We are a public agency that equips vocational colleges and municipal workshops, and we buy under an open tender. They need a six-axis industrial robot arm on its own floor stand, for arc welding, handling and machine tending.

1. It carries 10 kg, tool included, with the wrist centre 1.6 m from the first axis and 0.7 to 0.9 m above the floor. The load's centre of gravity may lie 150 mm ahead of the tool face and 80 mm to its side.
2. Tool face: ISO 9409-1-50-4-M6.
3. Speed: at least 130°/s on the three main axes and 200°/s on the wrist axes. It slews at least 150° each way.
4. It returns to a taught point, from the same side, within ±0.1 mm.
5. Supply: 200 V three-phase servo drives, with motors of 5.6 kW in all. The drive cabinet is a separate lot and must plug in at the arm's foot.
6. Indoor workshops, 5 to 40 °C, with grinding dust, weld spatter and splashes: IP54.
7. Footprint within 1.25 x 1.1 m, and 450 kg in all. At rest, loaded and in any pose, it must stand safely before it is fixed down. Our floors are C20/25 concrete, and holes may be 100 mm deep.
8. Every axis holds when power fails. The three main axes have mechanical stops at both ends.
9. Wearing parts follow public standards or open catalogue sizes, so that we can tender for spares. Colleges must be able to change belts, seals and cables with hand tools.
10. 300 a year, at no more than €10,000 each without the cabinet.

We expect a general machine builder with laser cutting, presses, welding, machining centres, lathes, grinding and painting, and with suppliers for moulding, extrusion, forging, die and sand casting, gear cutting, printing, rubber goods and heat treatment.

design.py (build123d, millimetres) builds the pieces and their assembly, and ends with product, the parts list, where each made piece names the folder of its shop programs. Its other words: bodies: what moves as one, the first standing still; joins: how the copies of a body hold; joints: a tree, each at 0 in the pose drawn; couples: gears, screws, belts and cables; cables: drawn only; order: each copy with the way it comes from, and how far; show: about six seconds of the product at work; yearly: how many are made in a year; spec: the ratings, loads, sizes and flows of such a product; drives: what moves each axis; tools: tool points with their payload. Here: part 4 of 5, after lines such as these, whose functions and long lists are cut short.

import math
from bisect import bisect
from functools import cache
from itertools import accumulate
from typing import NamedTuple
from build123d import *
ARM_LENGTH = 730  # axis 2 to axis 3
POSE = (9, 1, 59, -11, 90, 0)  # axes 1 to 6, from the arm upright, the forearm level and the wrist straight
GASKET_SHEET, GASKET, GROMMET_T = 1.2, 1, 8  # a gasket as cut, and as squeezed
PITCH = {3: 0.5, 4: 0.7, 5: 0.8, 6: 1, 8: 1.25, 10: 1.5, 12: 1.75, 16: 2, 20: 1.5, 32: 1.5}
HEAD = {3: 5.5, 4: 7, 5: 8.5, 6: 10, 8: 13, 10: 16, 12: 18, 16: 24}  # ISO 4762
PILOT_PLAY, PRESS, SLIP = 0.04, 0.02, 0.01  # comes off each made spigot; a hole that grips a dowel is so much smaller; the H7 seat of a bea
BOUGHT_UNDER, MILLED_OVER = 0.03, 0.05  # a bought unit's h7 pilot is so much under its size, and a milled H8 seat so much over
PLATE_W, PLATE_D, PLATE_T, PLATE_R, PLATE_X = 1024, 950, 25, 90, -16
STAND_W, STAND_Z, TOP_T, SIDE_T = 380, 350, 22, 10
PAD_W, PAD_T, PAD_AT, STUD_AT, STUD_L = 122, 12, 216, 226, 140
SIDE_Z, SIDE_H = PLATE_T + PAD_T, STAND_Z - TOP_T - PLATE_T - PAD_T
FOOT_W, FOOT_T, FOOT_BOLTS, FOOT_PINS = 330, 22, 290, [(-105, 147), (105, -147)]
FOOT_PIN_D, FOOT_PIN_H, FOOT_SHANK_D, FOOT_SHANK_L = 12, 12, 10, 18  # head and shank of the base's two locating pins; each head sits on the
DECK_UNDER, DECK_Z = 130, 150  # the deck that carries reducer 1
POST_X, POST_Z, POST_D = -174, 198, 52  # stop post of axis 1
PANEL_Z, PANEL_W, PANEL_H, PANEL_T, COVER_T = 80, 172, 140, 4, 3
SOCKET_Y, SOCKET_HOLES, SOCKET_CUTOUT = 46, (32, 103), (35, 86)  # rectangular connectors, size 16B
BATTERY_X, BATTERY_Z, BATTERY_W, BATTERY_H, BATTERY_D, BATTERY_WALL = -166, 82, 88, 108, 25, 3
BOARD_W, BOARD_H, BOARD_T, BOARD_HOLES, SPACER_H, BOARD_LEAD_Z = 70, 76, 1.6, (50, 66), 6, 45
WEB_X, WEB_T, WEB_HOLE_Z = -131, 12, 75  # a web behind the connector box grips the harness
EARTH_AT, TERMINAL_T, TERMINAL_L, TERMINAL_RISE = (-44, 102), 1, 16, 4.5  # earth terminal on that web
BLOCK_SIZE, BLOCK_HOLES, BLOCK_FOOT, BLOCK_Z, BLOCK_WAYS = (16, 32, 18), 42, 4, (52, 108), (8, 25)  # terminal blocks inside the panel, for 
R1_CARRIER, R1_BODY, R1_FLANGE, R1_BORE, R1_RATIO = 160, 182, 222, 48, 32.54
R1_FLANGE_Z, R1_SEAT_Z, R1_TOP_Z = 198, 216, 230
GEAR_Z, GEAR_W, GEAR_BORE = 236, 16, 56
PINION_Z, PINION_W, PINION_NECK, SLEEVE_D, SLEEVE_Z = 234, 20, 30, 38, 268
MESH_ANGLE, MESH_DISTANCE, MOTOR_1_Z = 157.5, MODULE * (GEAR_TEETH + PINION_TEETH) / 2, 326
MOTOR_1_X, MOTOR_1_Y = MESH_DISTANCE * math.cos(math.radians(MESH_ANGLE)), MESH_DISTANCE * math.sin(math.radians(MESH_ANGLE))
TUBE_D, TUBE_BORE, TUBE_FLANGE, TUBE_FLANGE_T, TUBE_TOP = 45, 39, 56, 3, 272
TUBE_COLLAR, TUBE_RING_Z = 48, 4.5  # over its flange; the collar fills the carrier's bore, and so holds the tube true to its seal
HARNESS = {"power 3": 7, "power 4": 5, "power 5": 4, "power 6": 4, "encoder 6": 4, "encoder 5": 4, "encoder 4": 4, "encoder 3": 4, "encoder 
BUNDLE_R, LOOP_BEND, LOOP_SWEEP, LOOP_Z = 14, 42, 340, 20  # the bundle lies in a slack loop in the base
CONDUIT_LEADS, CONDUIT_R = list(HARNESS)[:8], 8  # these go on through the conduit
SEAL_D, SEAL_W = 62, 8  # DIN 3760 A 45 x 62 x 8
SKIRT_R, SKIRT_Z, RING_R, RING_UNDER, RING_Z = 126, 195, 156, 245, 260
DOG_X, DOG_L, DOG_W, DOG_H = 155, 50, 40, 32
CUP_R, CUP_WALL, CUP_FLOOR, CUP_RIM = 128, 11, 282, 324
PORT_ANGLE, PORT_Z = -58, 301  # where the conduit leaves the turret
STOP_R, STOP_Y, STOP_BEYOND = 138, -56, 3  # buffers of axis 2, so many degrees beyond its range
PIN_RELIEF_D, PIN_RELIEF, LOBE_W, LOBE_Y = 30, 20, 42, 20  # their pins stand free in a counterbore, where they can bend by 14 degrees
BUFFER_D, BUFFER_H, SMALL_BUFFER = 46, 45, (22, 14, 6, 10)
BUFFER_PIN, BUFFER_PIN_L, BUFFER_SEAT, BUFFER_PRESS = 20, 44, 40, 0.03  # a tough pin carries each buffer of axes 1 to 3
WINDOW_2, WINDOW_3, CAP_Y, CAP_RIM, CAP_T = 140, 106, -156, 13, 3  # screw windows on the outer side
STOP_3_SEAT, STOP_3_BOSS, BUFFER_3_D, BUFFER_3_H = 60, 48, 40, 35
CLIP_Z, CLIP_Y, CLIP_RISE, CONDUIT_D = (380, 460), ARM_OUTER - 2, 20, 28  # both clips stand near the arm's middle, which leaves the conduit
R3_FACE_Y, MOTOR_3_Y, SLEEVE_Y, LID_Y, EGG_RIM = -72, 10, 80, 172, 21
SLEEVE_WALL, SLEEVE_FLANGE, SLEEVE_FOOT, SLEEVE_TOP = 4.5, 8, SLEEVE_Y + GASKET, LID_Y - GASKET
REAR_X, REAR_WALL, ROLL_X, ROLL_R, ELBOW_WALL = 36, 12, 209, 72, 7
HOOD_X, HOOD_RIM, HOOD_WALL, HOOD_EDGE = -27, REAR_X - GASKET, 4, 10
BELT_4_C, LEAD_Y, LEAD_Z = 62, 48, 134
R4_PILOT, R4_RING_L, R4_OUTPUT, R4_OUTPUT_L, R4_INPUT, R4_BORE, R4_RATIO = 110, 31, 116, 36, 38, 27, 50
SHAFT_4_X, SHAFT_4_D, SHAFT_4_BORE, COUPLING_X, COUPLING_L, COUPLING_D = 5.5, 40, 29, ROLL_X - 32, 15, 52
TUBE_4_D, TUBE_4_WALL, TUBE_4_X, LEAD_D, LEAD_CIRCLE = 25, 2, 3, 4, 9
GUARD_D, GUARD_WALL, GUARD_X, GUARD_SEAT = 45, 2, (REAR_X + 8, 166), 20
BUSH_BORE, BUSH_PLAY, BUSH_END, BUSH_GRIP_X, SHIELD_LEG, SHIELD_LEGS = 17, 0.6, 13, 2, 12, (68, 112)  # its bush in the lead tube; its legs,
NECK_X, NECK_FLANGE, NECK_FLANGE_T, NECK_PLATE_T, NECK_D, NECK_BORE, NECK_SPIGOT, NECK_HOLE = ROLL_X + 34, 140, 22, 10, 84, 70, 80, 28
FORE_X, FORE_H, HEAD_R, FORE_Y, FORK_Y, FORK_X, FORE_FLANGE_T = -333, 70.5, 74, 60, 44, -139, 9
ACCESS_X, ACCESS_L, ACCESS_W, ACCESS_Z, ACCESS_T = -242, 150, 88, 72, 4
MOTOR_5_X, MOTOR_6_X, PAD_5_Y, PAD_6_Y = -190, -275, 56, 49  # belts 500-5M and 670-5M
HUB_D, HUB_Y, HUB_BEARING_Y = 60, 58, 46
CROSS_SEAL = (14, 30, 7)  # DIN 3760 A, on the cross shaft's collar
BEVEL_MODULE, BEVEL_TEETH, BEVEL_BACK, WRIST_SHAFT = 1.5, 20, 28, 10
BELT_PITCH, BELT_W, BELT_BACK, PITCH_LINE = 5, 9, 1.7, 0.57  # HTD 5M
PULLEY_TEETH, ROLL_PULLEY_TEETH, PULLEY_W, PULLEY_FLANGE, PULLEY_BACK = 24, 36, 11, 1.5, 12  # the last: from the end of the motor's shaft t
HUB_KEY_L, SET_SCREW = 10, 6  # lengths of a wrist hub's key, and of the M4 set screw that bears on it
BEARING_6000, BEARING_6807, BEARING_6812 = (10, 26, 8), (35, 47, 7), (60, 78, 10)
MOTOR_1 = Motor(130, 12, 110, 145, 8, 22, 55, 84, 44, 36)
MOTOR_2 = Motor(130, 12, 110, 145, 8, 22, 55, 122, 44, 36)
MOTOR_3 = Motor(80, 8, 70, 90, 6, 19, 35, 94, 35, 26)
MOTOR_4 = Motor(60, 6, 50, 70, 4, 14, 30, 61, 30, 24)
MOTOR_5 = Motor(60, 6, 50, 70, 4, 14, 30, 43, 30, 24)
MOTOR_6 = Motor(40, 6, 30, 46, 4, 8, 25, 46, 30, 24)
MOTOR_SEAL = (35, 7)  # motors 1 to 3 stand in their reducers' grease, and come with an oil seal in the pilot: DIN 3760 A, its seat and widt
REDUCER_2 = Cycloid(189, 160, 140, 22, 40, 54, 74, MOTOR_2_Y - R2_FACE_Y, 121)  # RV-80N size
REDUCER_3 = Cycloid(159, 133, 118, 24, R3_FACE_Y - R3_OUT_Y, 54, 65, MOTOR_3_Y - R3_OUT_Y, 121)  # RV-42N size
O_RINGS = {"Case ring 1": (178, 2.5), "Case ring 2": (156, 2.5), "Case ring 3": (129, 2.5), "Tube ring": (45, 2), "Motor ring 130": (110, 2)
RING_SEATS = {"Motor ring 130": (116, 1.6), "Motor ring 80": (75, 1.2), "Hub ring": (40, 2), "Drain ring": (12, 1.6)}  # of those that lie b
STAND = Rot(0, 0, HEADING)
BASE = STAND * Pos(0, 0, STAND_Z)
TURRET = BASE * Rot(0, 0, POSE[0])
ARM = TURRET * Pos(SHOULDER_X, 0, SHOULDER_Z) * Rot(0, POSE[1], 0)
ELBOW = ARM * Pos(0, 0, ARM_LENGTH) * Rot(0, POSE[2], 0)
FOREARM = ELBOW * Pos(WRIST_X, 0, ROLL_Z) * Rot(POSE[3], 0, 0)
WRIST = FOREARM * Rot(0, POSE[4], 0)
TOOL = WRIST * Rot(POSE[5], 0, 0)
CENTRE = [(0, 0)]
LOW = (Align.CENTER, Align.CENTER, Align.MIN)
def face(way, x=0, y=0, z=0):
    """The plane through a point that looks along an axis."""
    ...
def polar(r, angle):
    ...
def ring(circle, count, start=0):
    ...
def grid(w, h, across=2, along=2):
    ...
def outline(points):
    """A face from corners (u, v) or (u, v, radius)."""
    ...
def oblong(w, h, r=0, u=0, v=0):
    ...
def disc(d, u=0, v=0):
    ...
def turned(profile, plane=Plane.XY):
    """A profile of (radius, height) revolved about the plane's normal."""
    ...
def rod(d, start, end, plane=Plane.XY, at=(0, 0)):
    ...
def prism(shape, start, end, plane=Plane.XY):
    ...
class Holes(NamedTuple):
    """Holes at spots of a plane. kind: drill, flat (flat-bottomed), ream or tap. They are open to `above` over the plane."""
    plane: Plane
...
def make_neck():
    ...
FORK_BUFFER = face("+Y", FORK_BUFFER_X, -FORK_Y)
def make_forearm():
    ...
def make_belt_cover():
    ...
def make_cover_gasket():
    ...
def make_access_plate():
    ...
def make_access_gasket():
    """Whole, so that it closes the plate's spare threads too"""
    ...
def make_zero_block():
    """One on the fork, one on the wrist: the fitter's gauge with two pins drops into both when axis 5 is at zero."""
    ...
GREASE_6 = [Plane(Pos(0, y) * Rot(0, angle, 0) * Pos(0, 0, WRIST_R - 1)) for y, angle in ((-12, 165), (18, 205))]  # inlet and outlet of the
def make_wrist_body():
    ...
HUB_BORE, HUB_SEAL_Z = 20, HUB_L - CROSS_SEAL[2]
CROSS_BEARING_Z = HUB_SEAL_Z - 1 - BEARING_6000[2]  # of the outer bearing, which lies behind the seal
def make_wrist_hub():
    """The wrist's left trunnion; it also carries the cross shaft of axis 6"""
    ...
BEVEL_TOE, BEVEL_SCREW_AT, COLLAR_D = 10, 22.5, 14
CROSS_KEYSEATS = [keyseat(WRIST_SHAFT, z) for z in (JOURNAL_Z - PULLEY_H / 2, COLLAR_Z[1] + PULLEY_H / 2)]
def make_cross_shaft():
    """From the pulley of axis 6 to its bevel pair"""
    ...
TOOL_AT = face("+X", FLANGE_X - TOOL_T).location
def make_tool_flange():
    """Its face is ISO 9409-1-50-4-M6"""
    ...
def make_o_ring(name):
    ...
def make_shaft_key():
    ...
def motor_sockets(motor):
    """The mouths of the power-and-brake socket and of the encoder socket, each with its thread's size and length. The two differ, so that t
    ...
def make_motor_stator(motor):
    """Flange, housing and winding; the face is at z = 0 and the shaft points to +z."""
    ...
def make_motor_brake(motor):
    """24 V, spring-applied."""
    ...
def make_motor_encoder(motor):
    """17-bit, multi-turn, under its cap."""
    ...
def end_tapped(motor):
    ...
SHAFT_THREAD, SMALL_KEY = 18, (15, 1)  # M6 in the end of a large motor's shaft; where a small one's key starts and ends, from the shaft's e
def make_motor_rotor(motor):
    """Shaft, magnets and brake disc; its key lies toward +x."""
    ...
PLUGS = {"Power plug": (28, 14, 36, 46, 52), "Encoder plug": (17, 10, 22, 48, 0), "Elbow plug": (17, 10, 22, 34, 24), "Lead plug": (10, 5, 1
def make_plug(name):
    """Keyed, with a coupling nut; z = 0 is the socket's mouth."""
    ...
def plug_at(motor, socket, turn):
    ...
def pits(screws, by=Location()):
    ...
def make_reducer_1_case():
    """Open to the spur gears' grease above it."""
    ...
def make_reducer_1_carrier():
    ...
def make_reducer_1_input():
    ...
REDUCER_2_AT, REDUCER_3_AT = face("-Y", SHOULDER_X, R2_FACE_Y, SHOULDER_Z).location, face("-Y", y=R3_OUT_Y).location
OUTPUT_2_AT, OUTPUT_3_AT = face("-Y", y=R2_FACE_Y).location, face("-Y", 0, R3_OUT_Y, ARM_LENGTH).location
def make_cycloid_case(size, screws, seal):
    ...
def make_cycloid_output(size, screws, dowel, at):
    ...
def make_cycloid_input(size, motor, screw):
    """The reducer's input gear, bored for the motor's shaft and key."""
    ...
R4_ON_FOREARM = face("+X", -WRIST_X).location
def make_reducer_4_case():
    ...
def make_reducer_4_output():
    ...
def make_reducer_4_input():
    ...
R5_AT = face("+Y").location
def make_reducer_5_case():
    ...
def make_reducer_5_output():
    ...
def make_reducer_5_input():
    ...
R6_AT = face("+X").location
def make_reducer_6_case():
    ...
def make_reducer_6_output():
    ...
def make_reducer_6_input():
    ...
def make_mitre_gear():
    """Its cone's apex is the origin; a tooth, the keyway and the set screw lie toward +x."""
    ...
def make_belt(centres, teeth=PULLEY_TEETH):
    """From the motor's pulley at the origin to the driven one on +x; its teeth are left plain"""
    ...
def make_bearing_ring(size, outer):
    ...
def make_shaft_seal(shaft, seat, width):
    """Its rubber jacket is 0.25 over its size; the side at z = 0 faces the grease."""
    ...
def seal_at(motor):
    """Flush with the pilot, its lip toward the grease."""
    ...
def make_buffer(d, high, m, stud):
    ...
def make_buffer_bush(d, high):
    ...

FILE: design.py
def spread(names, r):
    """The angles of cables that lie round a circle with even gaps."""
    gap = (2 * math.pi * r - sum(HARNESS[name] for name in names)) / len(names)
    return {name: math.degrees((end - (HARNESS[name] + gap) / 2) / r) for name, end in zip(names, accumulate(HARNESS[name] + gap for name in names))}


IN_TUBE, IN_CONDUIT = spread(HARNESS, BUNDLE_R), spread(CONDUIT_LEADS, CONDUIT_R)


def bundle(name, turn=0):
    """Where a cable lies in the cable tube; those for the conduit lie on its side."""
    return polar(BUNDLE_R, PORT_ANGLE + IN_TUBE[name] - (IN_TUBE[CONDUIT_LEADS[0]] + IN_TUBE[CONDUIT_LEADS[-1]]) / 2 + turn)


def make_grommet(bore, holes):
    """Squeezed into its bore, it shuts it and grips the cables, which go in through slits. holes: diameter, u, v."""
    with BuildPart() as part:
        extrude(disc(bore + 1).make_holes([disc(*hole).outer_wire() for hole in holes]), GROMMET_T, dir=(0, 0, 1))
    return part.part


WRIST_SOCKET_L = 15


def make_wrist_socket():
    with BuildPart() as part:
        add(turned([(0, -REAR_WALL), (10, -REAR_WALL), (10, 0), (8.5, 0), (8.5, WRIST_SOCKET_L), (0, WRIST_SOCKET_L)]))
        extrude(outline(ring(27.7, 6)), 3, dir=(0, 0, 1))
    return part.part


def make_earth_lug():
    """Its barrel lies toward -x."""
    with BuildPart() as part:
        with BuildSketch():
            Circle(6)
            Rectangle(TERMINAL_L - 6, 5, align=(Align.MAX, Align.CENTER))
            Circle(3.2, mode=Mode.SUBTRACT)
        extrude(amount=TERMINAL_T)
        add(prism(oblong(2, 4, 0, 7 - TERMINAL_L), 0, TERMINAL_RISE))
        add(rod(5.5, -TERMINAL_L, 8 - TERMINAL_L, face("+X", z=TERMINAL_RISE)))
    return part.part


GLAND_THREAD, GLAND_L, GLAND_BORE = 12, 40, 25
INSERT_Z = 2  # a sealing insert in each fitting shuts the conduit and grips its leads


def make_conduit_gland():
    with BuildPart() as part:
        add(turned([(GLAND_BORE / 2, -GLAND_THREAD), (16, -GLAND_THREAD), (16, 0), (18.5, 0), (18.5, GLAND_L - 14), (20, GLAND_L - 14), (20, GLAND_L, 3), (CONDUIT_D / 2 + 0.3, GLAND_L), (CONDUIT_D / 2 + 0.3, 12), (GLAND_BORE / 2, 12)]))
        extrude(outline(ring(41.5, 6)).make_holes([disc(34).outer_wire()]), 9, dir=(0, 0, 1))
    return part.part


def make_conduit_clip():
    """The conduit runs along y."""
    with BuildPart() as part:
        extrude(holed(oblong(62, 20, 3), CLIP_SCREWS._replace(spots=[spot[:1] + (0,) for spot in CLIP_SCREWS.spots[:2]])), CLIP_SCREWS.grip)
        with BuildSketch(Plane.XZ):
            with Locations((0, CLIP_RISE)):
                Circle(CONDUIT_D / 2 + 4)
            Rectangle(24, 10, align=(Align.CENTER, Align.MIN))
            with Locations((0, CLIP_RISE)):
                Circle(CONDUIT_D / 2 + 0.3, mode=Mode.SUBTRACT)
        extrude(amount=10, both=True)
    return part.part


SOCKET_BEHIND = 16


def make_panel_socket():
    with BuildPart() as part:
        extrude(holed(oblong(43, 113, 3), SOCKET_SCREWS._replace(spots=grid(*SOCKET_HOLES))), SOCKET_SCREWS.grip)
        extrude(oblong(43, 93, 5), 29)
        extrude(oblong(SOCKET_CUTOUT[0] - 1, SOCKET_CUTOUT[1] - 1, 2), -SOCKET_BEHIND)
        with BuildSketch(Plane.XY.offset(29)):
            RectangleRounded(36, 86, 3)
            Rectangle(27, 72, mode=Mode.SUBTRACT)
        extrude(amount=-15, mode=Mode.SUBTRACT)
    return part.part


def make_terminal_block():
    """Push-in, entered from the top, with a foot at each end."""
    width, length, high = BLOCK_SIZE
    with BuildPart() as part:
        extrude(holed(oblong(width, BLOCK_HOLES + 10, 2), BLOCK_SCREWS._replace(spots=grid(0, BLOCK_HOLES, 1))), BLOCK_FOOT)
        extrude(oblong(width, length), high)
        machine(Holes(Plane.XY.offset(high), grid(*BLOCK_WAYS, 2, 7), 3, 2, "flat"))
    return part.part


NIPPLE_THREAD = 7


def make_grease_nipple():
    with BuildPart() as part:
        add(turned([(0.8, -NIPPLE_THREAD), (4, -NIPPLE_THREAD), (4, 0), (2.3, 5), (2.3, 6.5), (3.2, 8, 1), (2.2, 11), (0.8, 11)]))
        extrude(outline(ring(10.4, 6)).make_holes([disc(4).outer_wire()]), 4, dir=(0, 0, 1))
    return part.part


def make_spacer():
    with BuildPart() as part:
        extrude(outline(ring(6.35, 6)), SPACER_H)
        add(rod(3, -SPACER_STUDS.length, 0))
        add(rod(3, 1, SPACER_H), mode=Mode.SUBTRACT)
    return part.part


def make_hex_screw(m, length):
    with BuildPart() as part:
        with BuildSketch():
            RegularPolygon(HEAD[m] / 2, 6, major_radius=False)
        extrude(amount=round(0.66 * m, 1))
        add(turned([(0, -length), (m / 2 - 0.35, -length), (m / 2, 0.35 - length), (m / 2, 0), (0, 0)]))
    return part.part


@cache
def make_screw(standard, m, length):
    if standard == "ISO4017":
        return make_hex_screw(m, length)
    key, r = {3: 2.5, 4: 3, 5: 4, 6: 5, 8: 6, 10: 8, 12: 10, 16: 14}[m], HEAD[m] / 2
    top, key = (0.55 * m, key - 0.5) if standard == "ISO7380" else (m, key)
    head = [(0.95 * m, 0), (0.95 * m, 0.1 * m), (0.8 * m, 0.33 * m), (0.4 * m, top)] if standard == "ISO7380" else [(r, 0), (r, 0.9 * m), (r - 0.09 * m, m)]
    with BuildPart() as part:
        add(turned([(0, -length), (m / 2 - 0.45, -length), (m / 2, 0.45 - length), (m / 2, 0), *head, (0, top)]))
        with BuildSketch(Plane.XY.offset(top)):
            RegularPolygon(key / 2, 6, major_radius=False)
        extrude(amount=-0.55 * top, mode=Mode.SUBTRACT)
    return part.part


@cache
def make_set_screw(m, length):
    with BuildPart() as part:
        add(turned([(0, -length), (m / 2 - 0.45, -length), (m / 2, 0.45 - length), (m / 2, 0), (0, 0)]))
        with BuildSketch():
            RegularPolygon(m / 4, 6, major_radius=False)
        extrude(amount=-0.55 * m, mode=Mode.SUBTRACT)
    return part.part


def make_stud():
    with BuildPart() as part:
        add(rod(12, -STUD_L, 0))
        chamfer(part.edges().filter_by(GeomType.CIRCLE), 0.6)
    return part.part


def make_nut(m, across, high):
    with BuildPart() as part:
        with BuildSketch():
            RegularPolygon(across / 2, 6, major_radius=False)
            Circle(m / 2, mode=Mode.SUBTRACT)
        extrude(amount=high)
    return part.part


@cache
def make_washer(bore, outside, thick):
    with BuildPart() as part:
        Cylinder(outside / 2, thick, align=LOW)
        Hole(bore / 2)
    return part.part


def make_dowel(d, length):
    with BuildPart() as part:
        Cylinder(d / 2, length, align=LOW)
        chamfer(part.edges().filter_by(GeomType.CIRCLE), d / 10)
    return part.part


def make_locating_pin(d, high, shank_d, shank, relieved=False):
    """The shank is pressed in; the head has play and a lead-in. A relieved head bears on two lands toward y, and so forgives 0.08 of pitch along x"""
    r, head, land, length = shank_d / 2, (d - PILOT_PLAY) / 2, d / 4, shank + high
    with BuildPart() as part:
        add(turned([(0, 0), (r - d / 10, 0), (r, d / 10), (r, shank), (head, shank), (head, length - d / 4), (head - d / 8, length), (0, length)]))
        if relieved:
            for side in (-1, 1):
                add(prism(outline([(side * u, v) for u, v in ((land / 2, -d / 2), (d, -d / 2), (d, d / 2), (land / 2, d / 2), (0.4 * d, 0))]), shank, length), mode=Mode.SUBTRACT)
    return part.part


# ================================================================ where the pieces stand
QUARTERS = [STAND * Rot(0, 0, 90 * k) for k in range(4)]

FOOT_PIN = (FOOT_PIN_D, FOOT_PIN_H, FOOT_SHANK_D, FOOT_SHANK_L)
FOOT_PINS_AT = [BASE * Pos(x, y, -FOOT_SHANK_L) * Rot(0, 0, math.degrees(math.atan2(y, x))) for x, y in FOOT_PINS]
MESH = Rot(0, 0, MESH_ANGLE - 180)  # a gap of the centre gear faces a tooth of the pinion
PINION_AT = TURRET * Pos(MOTOR_1_X, MOTOR_1_Y, PINION_Z) * MESH
ROTOR_1_AT = TURRET * Pos(MOTOR_1_X, MOTOR_1_Y, MOTOR_1_Z) * MESH * Rot(180, 0, 0)
M1, M2, M3 = TURRET * MOTOR_1_AT, TURRET * MOTOR_2_AT, ELBOW * MOTOR_3_AT
M4, M5, M6 = SLIDES = ELBOW * MOTOR_4_AT, FOREARM * MOTOR_5_AT, FOREARM * MOTOR_6_AT
CENTRES = (BELT_4_C, -MOTOR_5_X, -MOTOR_6_X)
ROTORS = [at * Rot(0, 0, turn) for at, turn in zip(SLIDES, (-90, 90, -90))]  # the set screws face an open side
PULLEYS_AT = [pulley_at(motor) for motor in (MOTOR_4, MOTOR_5, MOTOR_6)]
MOTOR_PULLEYS = [at * Pos(0, 0, z + PULLEY_H + PULLEY_FLANGE) * Rot(180, 0, 0) for at, z in zip(ROTORS, PULLEYS_AT)]
DRIVEN_PULLEYS = [at * Pos(centres, 0, z) * at.inverse() * rotor for at, centres, z, rotor in zip(SLIDES, CENTRES, PULLEYS_AT, ROTORS)]
BELTS = [at * Pos(0, 0, z + PULLEY_FLANGE + (PULLEY_W - BELT_W) / 2) for at, z in zip(SLIDES, PULLEYS_AT)]
ROLL = ELBOW * ROLL_AXIS.location
CROSS = FOREARM * R5_AT * Rot(0, 0, -90)
BEVEL_6 = WRIST * R6_AT * Rot(0, 0, 180 / BEVEL_TEETH)
HUB_AT = WRIST * face("+Y", y=BEVEL_BACK).location
HUB_BEARINGS = [HUB_AT, HUB_AT * Pos(0, 0, CROSS_BEARING_Z)]
SIDES = [FOREARM, FOREARM * UNDERSIDE]
MARKS = [FOREARM * MARK_AT, WRIST * WRIST_MARK_AT]
BUFFERS = [BASE * Pos(POST_X, 0, POST_Z), *(TURRET * face("-Y", x, STOP_Y, z).location for x, z in (stop_2(0), stop_2(1)))]
SQUEEZED = Pos(0, 0, (GASKET - GASKET_SHEET) / 2)  # a gasket is drawn as cut, in the middle of its gap
BARS = [ELBOW * stop_3(end) for end in (0, 1)]
LOOP_ENTRY = math.degrees(math.atan2(LOOP_BEND, WEB_X + WEB_T))  # where the harness joins its loop, seen from axis 1
LOOP_TURN = POSE[0] - (LOOP_ENTRY - 90 - LOOP_SWEEP - 135)  # what the loop turns the bundle by, from the turret to the web
HARNESS_GROMMETS = [TURRET * Pos(0, 0, CUP_FLOOR - GROMMET_T), BASE * Pos(WEB_X + (WEB_T - GROMMET_T) / 2, 0, WEB_HOLE_Z) * Rot(0, 90, 0) * Rot(0, 0, LOOP_TURN)]
WRIST_PLUGS = [ELBOW * socket.offset(WRIST_SOCKET_L).location * Rot(0, 0, -90) for socket in LEAD_SOCKETS]
GLANDS = [TURRET * PORT.location, ELBOW * GLAND_3.location]
GLAND_INSERTS = [at * Pos(0, 0, INSERT_Z) * Rot(0, 0, turn) for at, turn in zip(GLANDS, (90, 0))]
SOCKETS = [BASE * PANEL_SCREWS.plane.location * Pos(side * SOCKET_Y, 0) for side in (-1, 1)]
POWER_PLUGS = [M1 * plug_at(MOTOR_1, 0, 205), M2 * plug_at(MOTOR_2, 0, -90)]
ENCODER_PLUGS = [M1 * plug_at(MOTOR_1, 1, 0), M2 * plug_at(MOTOR_2, 1, 0)]
ELBOW_PLUG = M3 * plug_at(MOTOR_3, 0, -90)
LEAD_PLUGS = [M4 * HALF_TURN * plug_at(MOTOR_4, 0, -90), M5 * plug_at(MOTOR_5, 0, 180), M6 * HALF_TURN * plug_at(MOTOR_6, 0, 0)]
SIGNAL_PLUGS = [M3 * plug_at(MOTOR_3, 1, 180), M4 * HALF_TURN * plug_at(MOTOR_4, 1, -120), M5 * plug_at(MOTOR_5, 1, 225), M6 * HALF_TURN * plug_at(MOTOR_6, 1, 0)]


def on_key(place, shaft, z, above=0):
    """The top of a shaft's key, or a place above it."""
    return place * face("+X", key_top(shaft) + above, 0, z).location


SHAFT_KEYS = [on_key(ROLL, BEARING_6807[0], SHAFT_4_X + PULLEY_H / 2), *(on_key(CROSS, WRIST_SHAFT, BEVEL_TOE + seat.plane.origin.Z) for seat in CROSS_KEYSEATS)]
SET_SCREWS = [  # the keys carry the torque; these only keep the hubs in place
    *(on_key(at, motor.shaft, SET_SCREW_Z, SET_SCREW) for at, motor in zip(MOTOR_PULLEYS, (MOTOR_4, MOTOR_5, MOTOR_6))),
    *(on_key(at, shaft, SET_SCREW_Z, SET_SCREW) for at, shaft in zip(DRIVEN_PULLEYS, (BEARING_6807[0], WRIST_SHAFT, WRIST_SHAFT))),
    ROLL * face("-X", -(R4_INPUT - BOUGHT_UNDER) / 2 - SET_SCREW, 0, COUPLING_X + COUPLING_L / 2).location,
    *(on_key(at, WRIST_SHAFT, BEVEL_SCREW_AT, SET_SCREW) for at in (CROSS, BEVEL_6)),
]
GREASE_PLUGS = [TURRET * GREASE_1_IN.location, BASE * DRAIN_1.location, *(ARM * port.location for port in DRAINS), *(WRIST * port.location for port in GREASE_6)]

DOWELS = {  # the pin, what it is pressed into, and the frames that it stands in
    "Carrier dowel": (CARRIER_DOWEL, "Base", BASE), "Output 2 dowel": (OUTPUT_2_DOWEL, "Lower arm", ARM), "Output 3 dowel": (OUTPUT_3_DOWEL, "Lower arm", ARM), "Stop bar dowel": (BAR_DOWEL, "Elbow housing", *BARS),
    "Jack pin": (JACK_DOWEL, "Elbow housing", M4), "Forearm jack pin": (JACK_DOWEL, "Forearm", M5), "Neck dowel": (NECK_DOWEL, "Neck", FOREARM), "Forearm dowel": (FOREARM_DOWEL, "Forearm", FOREARM),
    "Wrist stop pin": (STOP_5_DOWEL, "Forearm", FOREARM), "Output 5 dowel": (OUTPUT_5_DOWEL, "Wrist body", WRIST), "Flange dowel": (FLANGE_DOWEL, "Tool flange", TOOL),
    "Wrist centre pin": (CENTRE_5_DOWEL, "Wrist body", WRIST), "Ring dowel": (RING_DOWEL, "Swivel ring", TURRET), "Ring diamond pin": (RING_DIAMOND_PIN, "Swivel ring", TURRET),
}
SCREW_SETS = {  # the set, and the frames that it stands in
    "Base bolt": (BASE_BOLTS, BASE), "Panel screw": (PANEL_SCREWS, BASE), "Socket screw": (SOCKET_SCREWS, BASE), "Hatch screw": (HATCH_SCREWS, BASE),
    "Battery box screw": (BATTERY_SCREWS, BASE), "Board screw": (BOARD_SCREWS, BASE), "Carrier screw": (CARRIER_SCREWS, BASE), "Earth screw": (EARTH_SCREW, BASE), "Block screw": (BLOCK_SCREWS, BASE),
    "Case 1 screw": (CASE_1_SCREWS, TURRET), "Gear screw": (GEAR_SCREWS, TURRET * MESH), "Dog screw": (DOG_SCREWS, TURRET), "Ear screw": (EAR_SCREW, TURRET), "Pinion screw": (PINION_SCREW, TURRET),
    "Motor 1 screw": (MOTOR_1_SCREWS, TURRET), "Motor 2 screw": (MOTOR_2_SCREWS, TURRET), "Case 2 screw": (CASE_2_SCREWS, TURRET), "Input 2 screw": (INPUT_2_SCREW, TURRET),
    "Output 2 screw": (OUTPUT_2_SCREWS, ARM), "Output 3 screw": (OUTPUT_3_SCREWS, ARM), "Shoulder cap screw": (CAP_2_SCREWS, ARM), "Elbow cap screw": (CAP_3_SCREWS, ARM),
    "Clip screw": (CLIP_SCREWS, ARM),
    "Case 3 screw": (CASE_3_SCREWS, ELBOW), "Motor 3 screw": (MOTOR_3_SCREWS, ELBOW), "Input 3 screw": (INPUT_3_SCREW, ELBOW), "Sleeve screw": (SLEEVE_SCREWS, ELBOW), "Lid screw": (LID_SCREWS, ELBOW),
    "Hood screw": (HOOD_SCREWS, ELBOW), "Guard screw": (GUARD_SCREWS, ELBOW), "Case 4 screw": (CASE_4_SCREWS, ELBOW), "Motor 4 screw": (MOTOR_4_SCREWS, ELBOW), "Slide 4 screw": (SLIDE_4_SCREWS, ELBOW), "Jack screw": (JACK, *SLIDES), "Stop bar screw": (BAR_SCREWS, *BARS),
    "Neck screw": (NECK_SCREWS, FOREARM), "Forearm screw": (FOREARM_SCREWS, FOREARM), "Motor 5 screw": (MOTOR_5_SCREWS, FOREARM), "Motor 6 screw": (MOTOR_6_SCREWS, FOREARM),
    "Slide 5 screw": (SLIDE_5_SCREWS, FOREARM), "Slide 6 screw": (SLIDE_6_SCREWS, FOREARM), "Cover screw": (COVER_SCREWS, *SIDES), "Access screw": (ACCESS_SCREWS, *SIDES),
    "Zero block screw": (MARK_SCREWS, *MARKS), "Case 5 screw": (CASE_5_SCREWS, FOREARM),
    "Output 5 screw": (OUTPUT_5_SCREWS, WRIST), "Hub screw": (HUB_SCREWS, WRIST), "Case 6 screw": (CASE_6_SCREWS, WRIST), "Flange screw": (TOOL_SCREWS, TOOL),
}


def copies(piece, places):
    return [place * piece for place in places]


def screwed(name):
    screws, *frames = SCREW_SETS[name]
    return copies(make_screw(screws.standard, screws.m, screws.length), [place for frame in frames for place in screws.places(frame)])


def washed(name, washer):
    screws, *frames = SCREW_SETS[name]
    return copies(make_washer(*washer), [place * Pos(0, 0, -washer[2]) for frame in frames for place in screws.places(frame)])


def pinned(name):
    dowel, host, *frames = DOWELS[name]
    pin = make_locating_pin(dowel.d, dowel.length - dowel.depth, dowel.d, dowel.depth, True) if dowel.relieved else make_dowel(dowel.d, dowel.length)
    return copies(pin, [dowel.place(frame) for frame in frames])


def seated(name, way=1):
    """An O-ring's place in its seat, from the face that squeezes it."""
    return Pos(0, 0, way * RING_SEATS[name][1] / 2)


if __name__ == "__main__":
    assembly = Compound(children=[
        Location() * make_floor_plate(),  # Floor plate-1
        STAND * Pos(0, 0, STAND_Z - TOP_T) * make_stand_top(),  # Stand top-1
        *copies(make_stand_side(), [at * face("-Y", 0, SIDE_T - SIDE_HALF, SIDE_Z).location for at in QUARTERS]),  # Stand side
        *copies(make_stand_gusset(), [at * Plane((SIDE_HALF, -SIDE_HALF, SIDE_Z), (0, -1, 0), (-1, 0, 0)).location for at in QUARTERS]),  # Stand gusset
        *copies(make_foot_pad(), [at * Rot(0, 0, -90) * Pos(PAD_AT, PAD_AT, PLATE_T) for at in QUARTERS]),  # Foot pad
        *copies(make_stud(), [STAND * Pos(*spot, STUD_L + 2) for spot in STUD_SPOTS]),  # Stud
        *copies(make_washer(*WASHER_12), [STAND * Pos(*spot, SIDE_Z) for spot in STUD_SPOTS]),  # Stud washer
        *copies(make_nut(12, 18, 10.8), [STAND * Pos(*spot, SIDE_Z + WASHER_12[2]) for spot in STUD_SPOTS]),  # Stud nut
        FOOT_PINS_AT[0] * make_locating_pin(*FOOT_PIN),  # Base dowel-1
        FOOT_PINS_AT[1] * make_locating_pin(*FOOT_PIN, relieved=True),  # Base diamond pin-1

        BASE * make_base(),  # Base-1
        *washed("Base bolt", WASHER_16),  # Base washer
        *screwed("Base bolt"),  # Base bolt
        BUFFERS[0] * make_buffer_pin(),  # Buffer pin-1
        BUFFERS[0] * make_buffer_bush(BUFFER_D, BUFFER_H),  # Base buffer-1
        BASE * EARTH.location * make_earth_lug(),  # Earth lug-1
        *washed("Earth screw", WASHER_6),  # Earth washer
        *screwed("Earth screw"),  # Earth screw
        BASE * PANEL_SCREWS.plane.offset(-PANEL_T - GASKET).location * SQUEEZED * make_panel_gasket(),  # Panel gasket-1
        BASE * PANEL_SCREWS.plane.offset(-PANEL_T).location * make_connector_panel(),  # Connector panel-1
        *screwed("Panel screw"),  # Panel screw
        SOCKETS[0] * make_panel_socket(),  # Power socket-1
        SOCKETS[1] * make_panel_socket(),  # Encoder socket-1
        *screwed("Socket screw"),  # Socket screw
        BASE * BLOCKS[0].location * make_terminal_block(),  # Earth block-1
        BASE * BLOCKS[1].location * make_terminal_block(),  # Cell block-1
        *screwed("Block screw"),  # Block screw
        BASE * HATCH_SCREWS.plane.offset(-COVER_T - GASKET).location * SQUEEZED * make_hatch_gasket(),  # Hatch gasket-1
        BASE * HATCH_SCREWS.plane.offset(-COVER_T).location * make_hatch(),  # Hatch-1
        *screwed("Hatch screw"),  # Hatch screw
        *copies(make_spacer(), SPACER_STUDS.places(BASE)),  # Board spacer
        BASE * BATTERY_PLANE.offset(SPACER_H).location * make_battery_board(),  # Battery board-1
        *screwed("Board screw"),  # Board screw
        *copies(make_battery_gasket(), [BASE * BATTERY_PLANE.offset(z).location * SQUEEZED for z in (0, GASKET + BATTERY_D)]),  # Battery gasket
        BASE * BATTERY_PLANE.offset(GASKET).location * make_battery_box(),  # Battery box-1
        BASE * BATTERY_PLANE.offset(BATTERY_D + 2 * GASKET).location * make_battery_lid(),  # Battery lid-1
        *screwed("Battery box screw"),  # Battery box screw
        BASE * Pos(0, 0, DECK_Z - TUBE_FLANGE_T) * make_cable_tube(),  # Cable tube-1
        BASE * Pos(0, 0, DECK_Z + TUBE_RING_Z) * make_o_ring("Tube ring"),  # Tube ring-1
        BASE * DRAIN_WELL.location * seated("Drain ring", -1) * make_o_ring("Drain ring"),  # Drain ring-1
        *pinned("Carrier dowel"),  # Carrier dowel

        BASE * make_reducer_1_carrier(),  # Reducer 1 carrier-1
        *screwed("Carrier screw"),  # Carrier screw
        TURRET * make_reducer_1_case(),  # Reducer 1 case-1
        TURRET * MESH * make_reducer_1_input(),  # Reducer 1 input-1
        TURRET * Pos(0, 0, R1_SEAT_Z + 7) * make_o_ring("Case ring 1"),  # Case ring 1-1
        TURRET * MESH * Pos(0, 0, GEAR_Z) * make_centre_gear(),  # Centre gear-1
        *screwed("Gear screw"),  # Gear screw
        TURRET * make_swivel_ring(),  # Swivel ring-1
        TURRET * Pos(DOG_X, 0, RING_Z - DOG_SCREWS.grip - DOG_H) * make_stop_dog(),  # Stop dog-1
        *screwed("Dog screw"),  # Dog screw
        *screwed("Ear screw"),  # Ear screw
        *pinned("Ring dowel"),  # Ring dowel
        *pinned("Ring diamond pin"),  # Ring diamond pin
        TURRET * make_turret(),  # Turret-1
        *screwed("Case 1 screw"),  # Case 1 screw
        TURRET * Pos(0, 0, RING_Z) * make_shaft_seal(TUBE_D, SEAL_D, SEAL_W),  # Tube seal-1
        *copies(make_grommet(R1_BORE, [(d, *bundle(name)) for name, d in HARNESS.items()]), HARNESS_GROMMETS),  # Harness grommet
        M1 * make_motor_stator(MOTOR_1),  # Motor 1 stator-1
        M1 * make_motor_brake(MOTOR_1),  # Motor 1 brake-1
        M1 * make_motor_encoder(MOTOR_1),  # Motor 1 encoder-1
        M1 * seal_at(MOTOR_1) * make_shaft_seal(MOTOR_1.shaft, *MOTOR_SEAL),  # Motor 1 seal-1
        ROTOR_1_AT * make_motor_rotor(MOTOR_1),  # Motor 1 rotor-1
        PINION_AT * make_pinion(),  # Pinion-1
        *screwed("Pinion screw"),  # Pinion screw
        *screwed("Motor 1 screw"),  # Motor 1 screw

        TURRET * REDUCER_2_AT * make_cycloid_case(REDUCER_2, CASE_2_SCREWS, "Case ring 2"),  # Reducer 2 case-1
        ARM * OUTPUT_2_AT * make_cycloid_output(REDUCER_2, OUTPUT_2_SCREWS, OUTPUT_2_DOWEL, OUTPUT_2_AT),  # Reducer 2 output-1
        TURRET * REDUCER_2_AT * HALF_TURN * make_cycloid_input(REDUCER_2, MOTOR_2, INPUT_2_SCREW),  # Reducer 2 input-1
        TURRET * REDUCER_2_AT * Pos(0, 0, -REDUCER_2.seat_at - 7) * make_o_ring("Case ring 2"),  # Case ring 2-1
        *screwed("Case 2 screw"),  # Case 2 screw
        M2 * make_motor_stator(MOTOR_2),  # Motor 2 stator-1
        M2 * make_motor_brake(MOTOR_2),  # Motor 2 brake-1
        M2 * make_motor_encoder(MOTOR_2),  # Motor 2 encoder-1
        M2 * seal_at(MOTOR_2) * make_shaft_seal(MOTOR_2.shaft, *MOTOR_SEAL),  # Motor 2 seal-1
        M2 * make_motor_rotor(MOTOR_2),  # Motor 2 rotor-1
        *screwed("Motor 2 screw"),  # Motor 2 screw
        *screwed("Input 2 screw"),  # Input 2 screw
        *copies(make_o_ring("Motor ring 130"), [at * seated("Motor ring 130") for at in (M1, M2)]),  # Motor ring 130
        *copies(make_plug("Power plug"), POWER_PLUGS),  # Power plug
        *copies(make_plug("Encoder plug"), ENCODER_PLUGS),  # Encoder plug
        *copies(make_shoulder_pin(), [at * Pos(0, 0, -PIN_RELIEF) for at in BUFFERS[1:]]),  # Shoulder pin
        *copies(make_buffer_bush(BUFFER_D, BUFFER_H), BUFFERS[1:]),  # Shoulder buffer
        *copies(make_set_screw(8, 8), GREASE_PLUGS),  # Grease plug
        *copies(make_grease_nipple(), [TURRET * GREASE_2.location, ELBOW * GREASE_3.location]),  # Grease nipple
        GLANDS[0] * make_conduit_gland(),  # Turret gland-1

        ARM * make_lower_arm(),  # Lower arm-1
        *copies(make_o_ring("Hub ring"), [ARM * at * seated("Hub ring") for at in (OUTPUT_2_AT, OUTPUT_3_AT)]),  # Hub ring
        *pinned("Output 2 dowel"),  # Output 2 dowel
        *pinned("Output 3 dowel"),  # Output 3 dowel
        *washed("Output 2 screw", WASHER_10),  # Output 2 washer
        *screwed("Output 2 screw"),  # Output 2 screw
        *washed("Output 3 screw", WASHER_8),  # Output 3 washer
        *screwed("Output 3 screw"),  # Output 3 screw
        ARM * face("-Y", y=CAP_Y).location * make_shoulder_cap(),  # Shoulder cap-1
        *screwed("Shoulder cap screw"),  # Shoulder cap screw
        ARM * face("-Y", 0, CAP_Y, ARM_LENGTH).location * make_elbow_cap(),  # Elbow cap-1
        *screwed("Elbow cap screw"),  # Elbow cap screw

        *copies(make_conduit_clip(), [ARM * face("-Y", 0, CLIP_Y, z).location for z in CLIP_Z]),  # Conduit clip
        *screwed("Clip screw"),  # Clip screw
        ARM * STOP_3.location * make_stop_pin(),  # Stop pin-1
        ARM * STOP_3.location * make_buffer_bush(BUFFER_3_D, BUFFER_3_H),  # Elbow buffer-1

        ELBOW * make_elbow_housing(),  # Elbow housing-1
        *pinned("Stop bar dowel"),  # Stop bar dowel
        *copies(make_stop_bar(), BARS),  # Stop bar
        *washed("Stop bar screw", WASHER_8),  # Stop bar washer
        *screwed("Stop bar screw"),  # Stop bar screw
        ELBOW * REDUCER_3_AT * make_cycloid_case(REDUCER_3, CASE_3_SCREWS, "Case ring 3"),  # Reducer 3 case-1
        ARM * OUTPUT_3_AT * make_cycloid_output(REDUCER_3, OUTPUT_3_SCREWS, OUTPUT_3_DOWEL, OUTPUT_3_AT),  # Reducer 3 output-1
        ELBOW * REDUCER_3_AT * MOTOR_3_TURN * make_cycloid_input(REDUCER_3, MOTOR_3, INPUT_3_SCREW),  # Reducer 3 input-1
        ELBOW * REDUCER_3_AT * Pos(0, 0, -REDUCER_3.seat_at - 7) * make_o_ring("Case ring 3"),  # Case ring 3-1
        *screwed("Case 3 screw"),  # Case 3 screw
        M3 * make_motor_stator(MOTOR_3),  # Motor 3 stator-1
        M3 * make_motor_brake(MOTOR_3),  # Motor 3 brake-1
        M3 * make_motor_encoder(MOTOR_3),  # Motor 3 encoder-1
        M3 * seal_at(MOTOR_3) * make_shaft_seal(MOTOR_3.shaft, *MOTOR_SEAL),  # Motor 3 seal-1
        M3 * make_motor_rotor(MOTOR_3),  # Motor 3 rotor-1
        M3 * seated("Motor ring 80") * make_o_ring("Motor ring 80"),  # Motor ring 80-1
        *screwed("Motor 3 screw"),  # Motor 3 screw
        *screwed("Input 3 screw"),  # Input 3 screw
        ELBOW_PLUG * make_plug("Elbow plug"),  # Elbow plug-1
        *copies(make_sleeve_gasket(), [ELBOW * face("-Y", y=y).location * SQUEEZED for y in (SLEEVE_FOOT, LID_Y)]),  # Sleeve gasket
        ELBOW * make_elbow_sleeve(),  # Elbow sleeve-1
        *screwed("Sleeve screw"),  # Sleeve screw
        ELBOW * face("-Y", y=LID_Y + COVER_T).location * make_elbow_lid(),  # Elbow lid-1
        *screwed("Lid screw"),  # Lid screw
        GLANDS[1] * make_conduit_gland(),  # Elbow gland-1
        *copies(make_grommet(GLAND_BORE, [(HARNESS[name], *polar(CONDUIT_R, angle)) for name, angle in IN_CONDUIT.items()]), GLAND_INSERTS),  # Gland insert
        ELBOW * LEAD_SOCKETS[0].location * make_wrist_socket(),  # Wrist socket-1
        ELBOW * LEAD_SOCKETS[1].location * make_wrist_socket(),  # Wrist power socket-1
        WRIST_PLUGS[0] * make_plug("Wrist plug"),  # Wrist plug-1
        WRIST_PLUGS[1] * make_plug("Wrist plug"),  # Wrist power plug-1
        ELBOW * face("+X", HOOD_RIM).location * SQUEEZED * make_hood_gasket(),  # Hood gasket-1
        ELBOW * make_elbow_hood(),  # Elbow hood-1
        *screwed("Hood screw"),  # Hood screw

        ROLL * make_reducer_4_case(),  # Reducer 4 case-1
        FOREARM * R4_ON_FOREARM * make_reducer_4_output(),  # Reducer 4 output-1
        ROLL * make_reducer_4_input(),  # Reducer 4 input-1
        *screwed("Case 4 screw"),  # Case 4 screw
        ROLL * Pos(0, 0, SHAFT_4_X) * make_roll_shaft(),  # Roll shaft-1
        ROLL * Pos(0, 0, GUARD_X[0]) * make_shaft_guard(),  # Shaft guard-1
        ROLL * Pos(0, 0, REAR_X) * make_bearing_ring(BEARING_6807, False),  # Roll bearing inner-1
        ROLL * Pos(0, 0, REAR_X) * make_bearing_ring(BEARING_6807, True),  # Roll bearing outer-1
        FOREARM * R4_ON_FOREARM * Pos(0, 0, TUBE_4_X) * make_lead_tube(),  # Lead tube-1
        ELBOW * make_lead_guard(),  # Lead guard-1
        ROLL * Pos(0, 0, BUSH_GRIP_X) * make_grommet(BUSH_BORE, [(LEAD_D, *spot) for spot in ring(LEAD_CIRCLE, 4, 45)]),  # Guard grommet-1
        *screwed("Guard screw"),  # Guard screw
        M4 * HALF_TURN * make_motor_stator(MOTOR_4),  # Motor 4 stator-1
        M4 * HALF_TURN * make_motor_brake(MOTOR_4),  # Motor 4 brake-1
        M4 * HALF_TURN * make_motor_encoder(MOTOR_4),  # Motor 4 encoder-1
        ROTORS[0] * make_motor_rotor(MOTOR_4),  # Motor 4 rotor-1
        *screwed("Motor 4 screw"),  # Motor 4 screw
        *copies(make_motor_plate_60(), [M4, M5]),  # Motor plate 60
        M6 * make_motor_plate_40(),  # Motor plate 40-1
        *screwed("Jack screw"),  # Jack screw
        *copies(make_nut(3, 5.5, 2.4), [at * JACK.plane.offset(-JACK.grip).location for at in SLIDES]),  # Jack nut
        *pinned("Jack pin"),  # Jack pin
        *pinned("Forearm jack pin"),  # Forearm jack pin
        *washed("Slide 4 screw", WASHER_5),  # Slide 4 washer
        *screwed("Slide 4 screw"),  # Slide 4 screw
        *copies(make_pulley_14(), MOTOR_PULLEYS[:2]),  # Pulley 14
        MOTOR_PULLEYS[2] * make_pulley_8(),  # Pulley 8-1
        DRIVEN_PULLEYS[0] * make_roll_pulley(),  # Roll pulley-1
        *copies(make_pulley_10(), DRIVEN_PULLEYS[1:]),  # Pulley 10
        *copies(make_shaft_key(), SHAFT_KEYS),  # Shaft key
        *copies(make_set_screw(4, SET_SCREW), SET_SCREWS),  # Set screw
        BELTS[0] * make_belt(CENTRES[0], ROLL_PULLEY_TEETH),  # Belt 4-1
        BELTS[1] * make_belt(CENTRES[1]),  # Belt 5-1
        BELTS[2] * make_belt(CENTRES[2]),  # Belt 6-1
        *copies(make_plug("Lead plug"), LEAD_PLUGS),  # Lead plug
        *copies(make_plug("Signal plug"), SIGNAL_PLUGS),  # Signal plug

        FOREARM * NECK_AT * make_neck(),  # Neck-1
        *pinned("Neck dowel"),  # Neck dowel
        *washed("Neck screw", WASHER_6),  # Neck washer
        *screwed("Neck screw"),  # Neck screw
        FOREARM * make_forearm(),  # Forearm-1
        *pinned("Forearm dowel"),  # Forearm dowel
        *washed("Forearm screw", WASHER_6),  # Forearm washer
        *screwed("Forearm screw"),  # Forearm screw
        FOREARM * face("+X", FORE_X + SPIGOT_L + 2).location * make_grommet(NECK_HOLE, [(LEAD_D, *spot) for spot in ring(LEAD_CIRCLE, 4, 45 - POSE[3])]),  # Lead grommet-1
        M5 * make_motor_stator(MOTOR_5),  # Motor 5 stator-1
        M5 * make_motor_brake(MOTOR_5),  # Motor 5 brake-1
        M5 * make_motor_encoder(MOTOR_5),  # Motor 5 encoder-1
        ROTORS[1] * make_motor_rotor(MOTOR_5),  # Motor 5 rotor-1
        *screwed("Motor 5 screw"),  # Motor 5 screw
        *washed("Slide 5 screw", WASHER_5),  # Slide 5 washer
        *screwed("Slide 5 screw"),  # Slide 5 screw
        M6 * HALF_TURN * make_motor_stator(MOTOR_6),  # Motor 6 stator-1
        M6 * HALF_TURN * make_motor_brake(MOTOR_6),  # Motor 6 brake-1
        M6 * HALF_TURN * make_motor_encoder(MOTOR_6),  # Motor 6 encoder-1
        ROTORS[2] * make_motor_rotor(MOTOR_6),  # Motor 6 rotor-1
        *screwed("Motor 6 screw"),  # Motor 6 screw
        *washed("Slide 6 screw", WASHER_5),  # Slide 6 washer
        *screwed("Slide 6 screw"),  # Slide 6 screw
        *copies(make_cover_gasket(), [side * face("-Y", y=FORE_Y + GASKET).location * SQUEEZED for side in SIDES]),  # Cover gasket
        *copies(make_belt_cover(), [side * Pos(0, FORE_Y + GASKET, 0) for side in SIDES]),  # Belt cover
        *screwed("Cover screw"),  # Cover screw
        *copies(make_access_gasket(), [side * Pos(ACCESS_X, 0, ACCESS_Z) * SQUEEZED for side in SIDES]),  # Access gasket
        *copies(make_access_plate(), [side * Pos(ACCESS_X, 0, ACCESS_Z + GASKET) for side in SIDES]),  # Access plate
        *screwed("Access screw"),  # Access screw
        *copies(make_zero_block(), MARKS),  # Zero block
        *screwed("Zero block screw"),  # Zero block screw
        FOREARM * FORK_BUFFER.location * make_buffer(*SMALL_BUFFER),  # Fork buffer-1
        *pinned("Wrist stop pin"),  # Wrist stop pin

        WRIST * make_wrist_body(),  # Wrist body-1
        FOREARM * R5_AT * make_reducer_5_case(),  # Reducer 5 case-1
        WRIST * R5_AT * make_reducer_5_output(),  # Reducer 5 output-1
        CROSS * make_reducer_5_input(),  # Reducer 5 input-1
        *screwed("Case 5 screw"),  # Case 5 screw
        *pinned("Output 5 dowel"),  # Output 5 dowel
        *pinned("Wrist centre pin"),  # Wrist centre pin
        *washed("Output 5 screw", WASHER_5),  # Output 5 washer
        *screwed("Output 5 screw"),  # Output 5 screw
        HUB_AT * make_wrist_hub(),  # Wrist hub-1
        *screwed("Hub screw"),  # Hub screw
        WRIST * R5_AT * Pos(0, 0, HUB_BEARING_Y) * make_bearing_ring(BEARING_6812, False),  # Wrist bearing inner-1
        FOREARM * R5_AT * Pos(0, 0, HUB_BEARING_Y) * make_bearing_ring(BEARING_6812, True),  # Wrist bearing outer-1
        *copies(make_bearing_ring(BEARING_6000, False), HUB_BEARINGS),  # Cross bearing inner
        *copies(make_bearing_ring(BEARING_6000, True), HUB_BEARINGS),  # Cross bearing outer
        HUB_AT * Pos(0, 0, HUB_SEAL_Z) * make_shaft_seal(*CROSS_SEAL),  # Cross seal-1
        CROSS * Pos(0, 0, BEVEL_TOE) * make_cross_shaft(),  # Cross shaft-1
        *copies(make_mitre_gear(), [CROSS, BEVEL_6]),  # Mitre gear
        WRIST * R6_AT * make_reducer_6_case(),  # Reducer 6 case-1
        TOOL * R6_AT * make_reducer_6_output(),  # Reducer 6 output-1
        BEVEL_6 * make_reducer_6_input(),  # Reducer 6 input-1
        *screwed("Case 6 screw"),  # Case 6 screw
        TOOL * TOOL_AT * make_tool_flange(),  # Tool flange-1
        *pinned("Flange dowel"),  # Flange dowel
        *screwed("Flange screw"),  # Flange screw
    ])


# ================================================================ the product
YELLOW, GREEN, BLACK, GREY = "#ec9a10 paint", "#2f5a33 paint", "#22242a paint", "#6d7078 paint"
IRON, CAST_ALUMINIUM, STEEL, SHEET_ALUMINIUM, ALUMINIUM, GEAR_STEEL, RUBBER = "ductile iron", "aluminium A356", "mild steel S235", "aluminium 5052-H32", "aluminium 6061-T6", "case-hardening steel 16MnCr5", "rubber NBR"
MADE = {  # the foundry delivers the A356 castings heat treated to T6
    "Floor plate": (STEEL, GREY), "Stand top": (STEEL, GREEN), "Stand side": (STEEL, GREEN), "Stand gusset": (STEEL, GREEN), "Foot pad": (STEEL, GREEN),
    "Base": (IRON, YELLOW), "Connector panel": (STEEL, YELLOW), "Panel gasket": (RUBBER, "black rubber"), "Hatch": (STEEL, YELLOW), "Hatch gasket": (RUBBER, "black rubber"), "Battery box": ("PA12", "black plastic"), "Battery lid": (SHEET_ALUMINIUM, BLACK), "Battery gasket": (RUBBER, "black rubber"), "Battery board": ("FR4", "green plastic"),
    "Cable tube": ("steel C45", "blackened steel"), "Centre gear": (GEAR_STEEL, "steel"), "Pinion": (GEAR_STEEL, "steel"), "Swivel ring": (IRON, YELLOW), "Stop dog": ("steel C45", "blackened steel"), "Turret": (IRON, YELLOW),
    "Lower arm": (CAST_ALUMINIUM, YELLOW), "Shoulder cap": (SHEET_ALUMINIUM, YELLOW), "Elbow cap": (SHEET_ALUMINIUM, YELLOW), "Stop pin": ("alloy steel 42CrMo4", "blackened steel"),
    "Elbow housing": (CAST_ALUMINIUM, YELLOW), "Elbow sleeve": (CAST_ALUMINIUM, YELLOW), "Elbow lid": (SHEET_ALUMINIUM, YELLOW), "Elbow hood": (CAST_ALUMINIUM, YELLOW), "Sleeve gasket": (RUBBER, "black rubber"), "Hood gasket": (RUBBER, "black rubber"),
    "Roll shaft": ("steel C45", "blackened steel"), "Lead tube": (ALUMINIUM, "aluminium"), "Motor plate 60": (ALUMINIUM, "aluminium"), "Motor plate 40": (ALUMINIUM, "aluminium"),
    "Pulley 14": (ALUMINIUM, "aluminium"), "Pulley 10": (ALUMINIUM, "aluminium"), "Pulley 8": (ALUMINIUM, "aluminium"), "Roll pulley": (ALUMINIUM, "aluminium"),
    "Neck": (CAST_ALUMINIUM, YELLOW), "Forearm": (CAST_ALUMINIUM, YELLOW), "Belt cover": (CAST_ALUMINIUM, YELLOW), "Cover gasket": (RUBBER, "black rubber"),
    "Access plate": (SHEET_ALUMINIUM, YELLOW), "Access gasket": (RUBBER, "black rubber"), "Zero block": ("steel C45", "blackened steel"),
    "Wrist body": (CAST_ALUMINIUM, YELLOW), "Wrist hub": ("steel C45", "steel"), "Cross shaft": ("steel C45", "steel"), "Tool flange": ("alloy steel 42CrMo4", "blackened steel"),
    "Buffer pin": ("alloy steel 42CrMo4", "blackened steel"), "Stop bar": (ALUMINIUM, "aluminium"), "Shaft guard": (ALUMINIUM, "aluminium"),
    "Shoulder pin": ("alloy steel 42CrMo4", "blackened steel"), "Lead guard": ("PA12", "black plastic"),
}


def point(frame, x=0, y=0, z=0):
    return [round(v, 3) for v in (frame * Pos(x, y, z)).position]


def way(frame, x=0, y=0, z=0):
    return [round(v, 6) for v in ((frame * Pos(x, y, z)).position - frame.position).normalized()]


def thread(plane, d, length, pitch=None, male=False, spots=CENTRE):
    """From the plane, against its normal."""
    return [{"male": male, "d": d, "pitch": pitch or PITCH[d], "from": point(plane.location, *spot), "to": point(plane.location, *spot, -length)} for spot in spots]


def threads_of(holes):
    return thread(holes.plane, holes.d, holes.depth, spots=holes.spots)


def bought(name, grams, finish="steel", material="steel", threads=()):
    return {"bought": name, "grams": grams, "finish": finish, "material": material, **({"threads": list(threads)} if threads else {})}


def motor_pieces(axis, motor, rating, kg):
    oil_seal = " and FKM oil seal" * end_tapped(motor)
    name = f"AC servo motor {rating}, 3000 rpm, 200 V, {motor.frame} frame, shaft {motor.shaft} x {motor.shaft_l} with key{oil_seal}, 24 V brake, thermal protector and 17-bit absolute encoder"
    power, signal = (thread(mouth, d, length, 1, True) for mouth, d, length in motor_sockets(motor))
    end = thread(Plane.XY.offset(motor.shaft_l), 6, SHAFT_THREAD) if end_tapped(motor) else ()
    seal = {f"Motor {axis} seal": bought(name, 7, "black rubber", "rubber FKM")} if oil_seal else {}
    return seal | {f"Motor {axis} {part}": bought(name, round(1000 * kg * share), finish, threads=threads) for part, share, finish, threads in (("stator", 0.56, BLACK, ()), ("rotor", 0.21, "steel", end), ("brake", 0.19, BLACK, power), ("encoder", 0.04, BLACK, signal))}


def reducer_pieces(axis, name, grams, threads, finish="blackened steel", output="output", input_threads=()):
    return {f"Reducer {axis} {part}": bought(name, mass, look, threads=holes) for mass, (part, look, holes) in zip(grams, (("case", finish, ()), (output, "blackened steel", threads_of(threads)), ("input", "steel", input_threads)))}


def diamond_pin(dowel, grams):
    return bought(f"diamond locating pin {dowel.d} x {dowel.length}, hardened, shank m6, head {dowel.d - PILOT_PLAY:g}", grams)


def plug_piece(name, what, grams, finish):
    d, deep = PLUGS[name][:2]
    return bought(what, grams, finish, "zinc", thread(Plane.XY, d, deep, 1))


PLANNED = {"Floor plate": {"threads": threads_of(PLATE_HOLES)}}
PAINTED_OVER = ("Neck screw", "Dog screw")
GLAND = "conduit fitting M32 x 1.5 for 28 mm corrugated conduit, IP66"
BUFFER = f"polyurethane bush {BUFFER_PIN} x {BUFFER_D} x {BUFFER_H}, 90 Shore A"
WRIST_SOCKET_THREADS = thread(Plane.XY, 20, REAR_WALL, male=True) + thread(Plane.XY.offset(WRIST_SOCKET_L), 17, WRIST_SOCKET_L - 3, 1, True)
WASHERS = {"Slide 4": 5, "Slide 5": 5, "Slide 6": 5, "Earth": 6, "Output 2": 10, "Output 3": 8, "Stop bar": 8, "Neck": 6, "Forearm": 6, "Output 5": 5}
BOUGHT = {
    **motor_pieces(1, MOTOR_1, "1.5 kW 4.8 N m", 7.8), **motor_pieces(2, MOTOR_2, "2.4 kW 7.7 N m", 10.4), **motor_pieces(3, MOTOR_3, "1 kW 3.2 N m", 3.6),
    **motor_pieces(4, MOTOR_4, "400 W 1.27 N m", 1.6), **motor_pieces(5, MOTOR_5, "200 W 0.64 N m", 1.2), **motor_pieces(6, MOTOR_6, "100 W 0.32 N m", 0.65),
    **reducer_pieces(1, "hollow cycloidal reducer, RV-50C size, 32.54:1, 490 N m, with main bearings and lip seal", (5300, 8400, 900), pits(CARRIER_SCREWS), output="carrier", input_threads=threads_of(pits(GEAR_SCREWS))),
    **reducer_pieces(2, "cycloidal reducer, RV-80N size, 121:1, 784 N m, with main bearings, lip seal and input gear", (2700, 6600, 410), pits(OUTPUT_2_SCREWS.flat())),
    **reducer_pieces(3, "cycloidal reducer, RV-42N size, 121:1, 412 N m, with main bearings, lip seal and input gear", (1750, 4550, 290), pits(OUTPUT_3_SCREWS.flat())),
    **reducer_pieces(4, "hollow strain wave reducer, size 32, 50:1, 99 N m, sealed, with crossed roller bearing", (2200, 1450, 550), pits(NECK_SCREWS, R4_ON_FOREARM.inverse()), YELLOW),
    **reducer_pieces(5, "strain wave reducer, size 20, 80:1, 44 N m, sealed, with crossed roller bearing, centring bore and input shaft", (620, 260, 170), pits(OUTPUT_5_SCREWS, R5_AT.inverse())),
    **reducer_pieces(6, "strain wave reducer, size 17, 50:1, 21 N m, sealed, with crossed roller bearing and input shaft", (520, 140, 110), pits(TOOL_SCREWS, R6_AT.inverse())),
    **{name: {"bought": f"{screws.standard} M{screws.m}x{screws.length}", "finish": YELLOW if name in PAINTED_OVER else "blackened steel"} for name, (screws, *frames) in SCREW_SETS.items()},
    **{name: {"bought": f"ORING {inside:g}x{cord:g}"} for name, (inside, cord) in O_RINGS.items()},
    **{name: {"bought": f"ISO2338 {dowel.d}x{dowel.length}"} for name, (dowel, *places) in DOWELS.items() if not dowel.relieved},
    **{f"{name} washer": {"bought": f"ISO7089 M{m}"} for name, m in WASHERS.items()},
    **{f"Cross bearing {part}": bought("ball bearing 6000-2RS, 10 x 26 x 8", grams) for part, grams in (("inner", 6), ("outer", 13))},
    **{f"Roll bearing {part}": bought("ball bearing 6807-2RS, 35 x 47 x 7", 14) for part in ("inner", "outer")},
    **{f"Wrist bearing {part}": bought("ball bearing 6812-2RS, 60 x 78 x 10", 50) for part in ("inner", "outer")},
    **{f"Belt {axis}": bought(f"timing belt HTD {length}-5M-9", round(length * 0.036), "black rubber", "rubber") for axis, length in ((4, 275), (5, 500), (6, 670))},
    "Stud": {"bought": f"ROD M12x{STUD_L}"}, "Stud washer": {"bought": "ISO7089 M12"}, "Stud nut": {"bought": "ISO4032 M12"}, "Base washer": {"bought": "ISO7089 M16"}, "Jack nut": {"bought": "ISO4032 M3"},
    "Base dowel": bought("round locating pin, hardened, head 11.96 x 12, shank 10 m6 x 18", 21), "Base diamond pin": bought("diamond locating pin, hardened, head 11.96 x 12, shank 10 m6 x 18", 18),
    **{name: diamond_pin(DOWELS[name][0], grams) for name, grams in (("Carrier dowel", 17), ("Ring diamond pin", 8), ("Output 2 dowel", 23), ("Output 3 dowel", 16), ("Neck dowel", 3), ("Forearm dowel", 3), ("Output 5 dowel", 1.6), ("Flange dowel", 0.8))},
    "Shaft key": bought(f"parallel key DIN 6885 A 3 x 3 x {HUB_KEY_L}", 0.7),
    "Set screw": {"bought": f"ISO4026 M4x{SET_SCREW}"}, "Grease plug": {"bought": "ISO4026 M8x8", "finish": "blackened steel"},
    "Grease nipple": bought("grease nipple M8", 5, threads=thread(Plane.XY, 8, NIPPLE_THREAD, male=True)),
    "Base buffer": bought(BUFFER, 72, "black rubber", "polyurethane rubber"), "Shoulder buffer": bought(BUFFER, 72, "#6a5d55 plastic", "polyurethane rubber"),
    "Elbow buffer": bought(f"polyurethane bush {BUFFER_PIN} x {BUFFER_3_D} x {BUFFER_3_H}, 90 Shore A", 39, "black rubber", "polyurethane rubber"),
    "Harness grommet": bought("multi-hole cable grommet for a 48 bore, twelve cables of 4 to 9, slit", 16, "black rubber", RUBBER),
    "Gland insert": bought("multi-hole sealing and strain relief insert for an M32 fitting with a 25 bore, eight cables of 4 to 7, slit", 4, "black rubber", RUBBER),
    "Guard grommet": bought("multi-hole cable grommet for a 17 bore, four cables of 4, slit", 2, "black rubber", RUBBER),
    "Lead grommet": bought("multi-hole cable grommet for a 28 bore, four cables of 4, slit", 6, "black rubber", RUBBER),
    "Earth lug": bought("crimp ring terminal M6, 4 mm2, for the protective earth", 2, "tin", "copper"),
    "Fork buffer": bought("polyurethane buffer 22 x 14 with M6 stud", 10, "black rubber", "polyurethane", thread(Plane.XY, *SMALL_BUFFER[2:], male=True)),  # the stop of axis 5 is the pin in the wrist's groove
    "Tube seal": bought("radial shaft seal DIN 3760 A 45 x 62 x 8, FKM", 18, "black rubber", "rubber FKM"),
    "Cross seal": bought("radial shaft seal DIN 3760 A 14 x 30 x 7, FKM", 7, "black rubber", "rubber FKM"),
    "Power socket": bought("rectangular connector, bulkhead housing size 16B with keyed and earthed modular crimp insert: 9 contacts of 40 A and 24 of 10 A, 250 V", 260, "#4a4d55 paint", "aluminium"),
    "Encoder socket": bought("rectangular connector, bulkhead housing size 16B with keyed 72-pole crimp insert, 250 V 10 A", 240, "#4a4d55 paint", "aluminium"),
    "Earth block": bought("push-in earth terminal block with screw feet, 14 bridged ways of 0.2 to 4 mm2, 32 A", 22, "#7fa83a plastic", "PA6"),
    "Cell block": bought("push-in distribution terminal block with screw feet, 2 poles of 7 bridged ways, 0.14 to 1.5 mm2", 16, "#9a9da3 plastic", "PA6"),
    "Board spacer": bought("hexagon spacer M3 x 6, male-female", 1.4, "brass", "brass", thread(Plane.XY, 3, SPACER_STUDS.length, male=True) + thread(Plane.XY.offset(SPACER_H), 3, SPACER_H - 1)),
    "Power plug": plug_piece("Power plug", "angled keyed plug M28, power and brake, 500 V 46 A", 140, "#4a4d55 paint"),
    "Encoder plug": plug_piece("Encoder plug", "keyed encoder plug M17, 10-pole", 45, "#9a9da3 paint"),
    "Lead plug": plug_piece("Lead plug", "angled keyed motor plug M10, power and brake, 6-pole, 250 V 8 A", 8, "black plastic"),
    "Signal plug": plug_piece("Signal plug", "angled keyed screened encoder plug M8, 6-pole, 30 V 1.5 A", 6, "#9a9da3 paint"),
    "Elbow plug": plug_piece("Elbow plug", "angled keyed motor plug M17, power and brake, 6-pole, 630 V 20 A", 55, "#9a9da3 paint"),
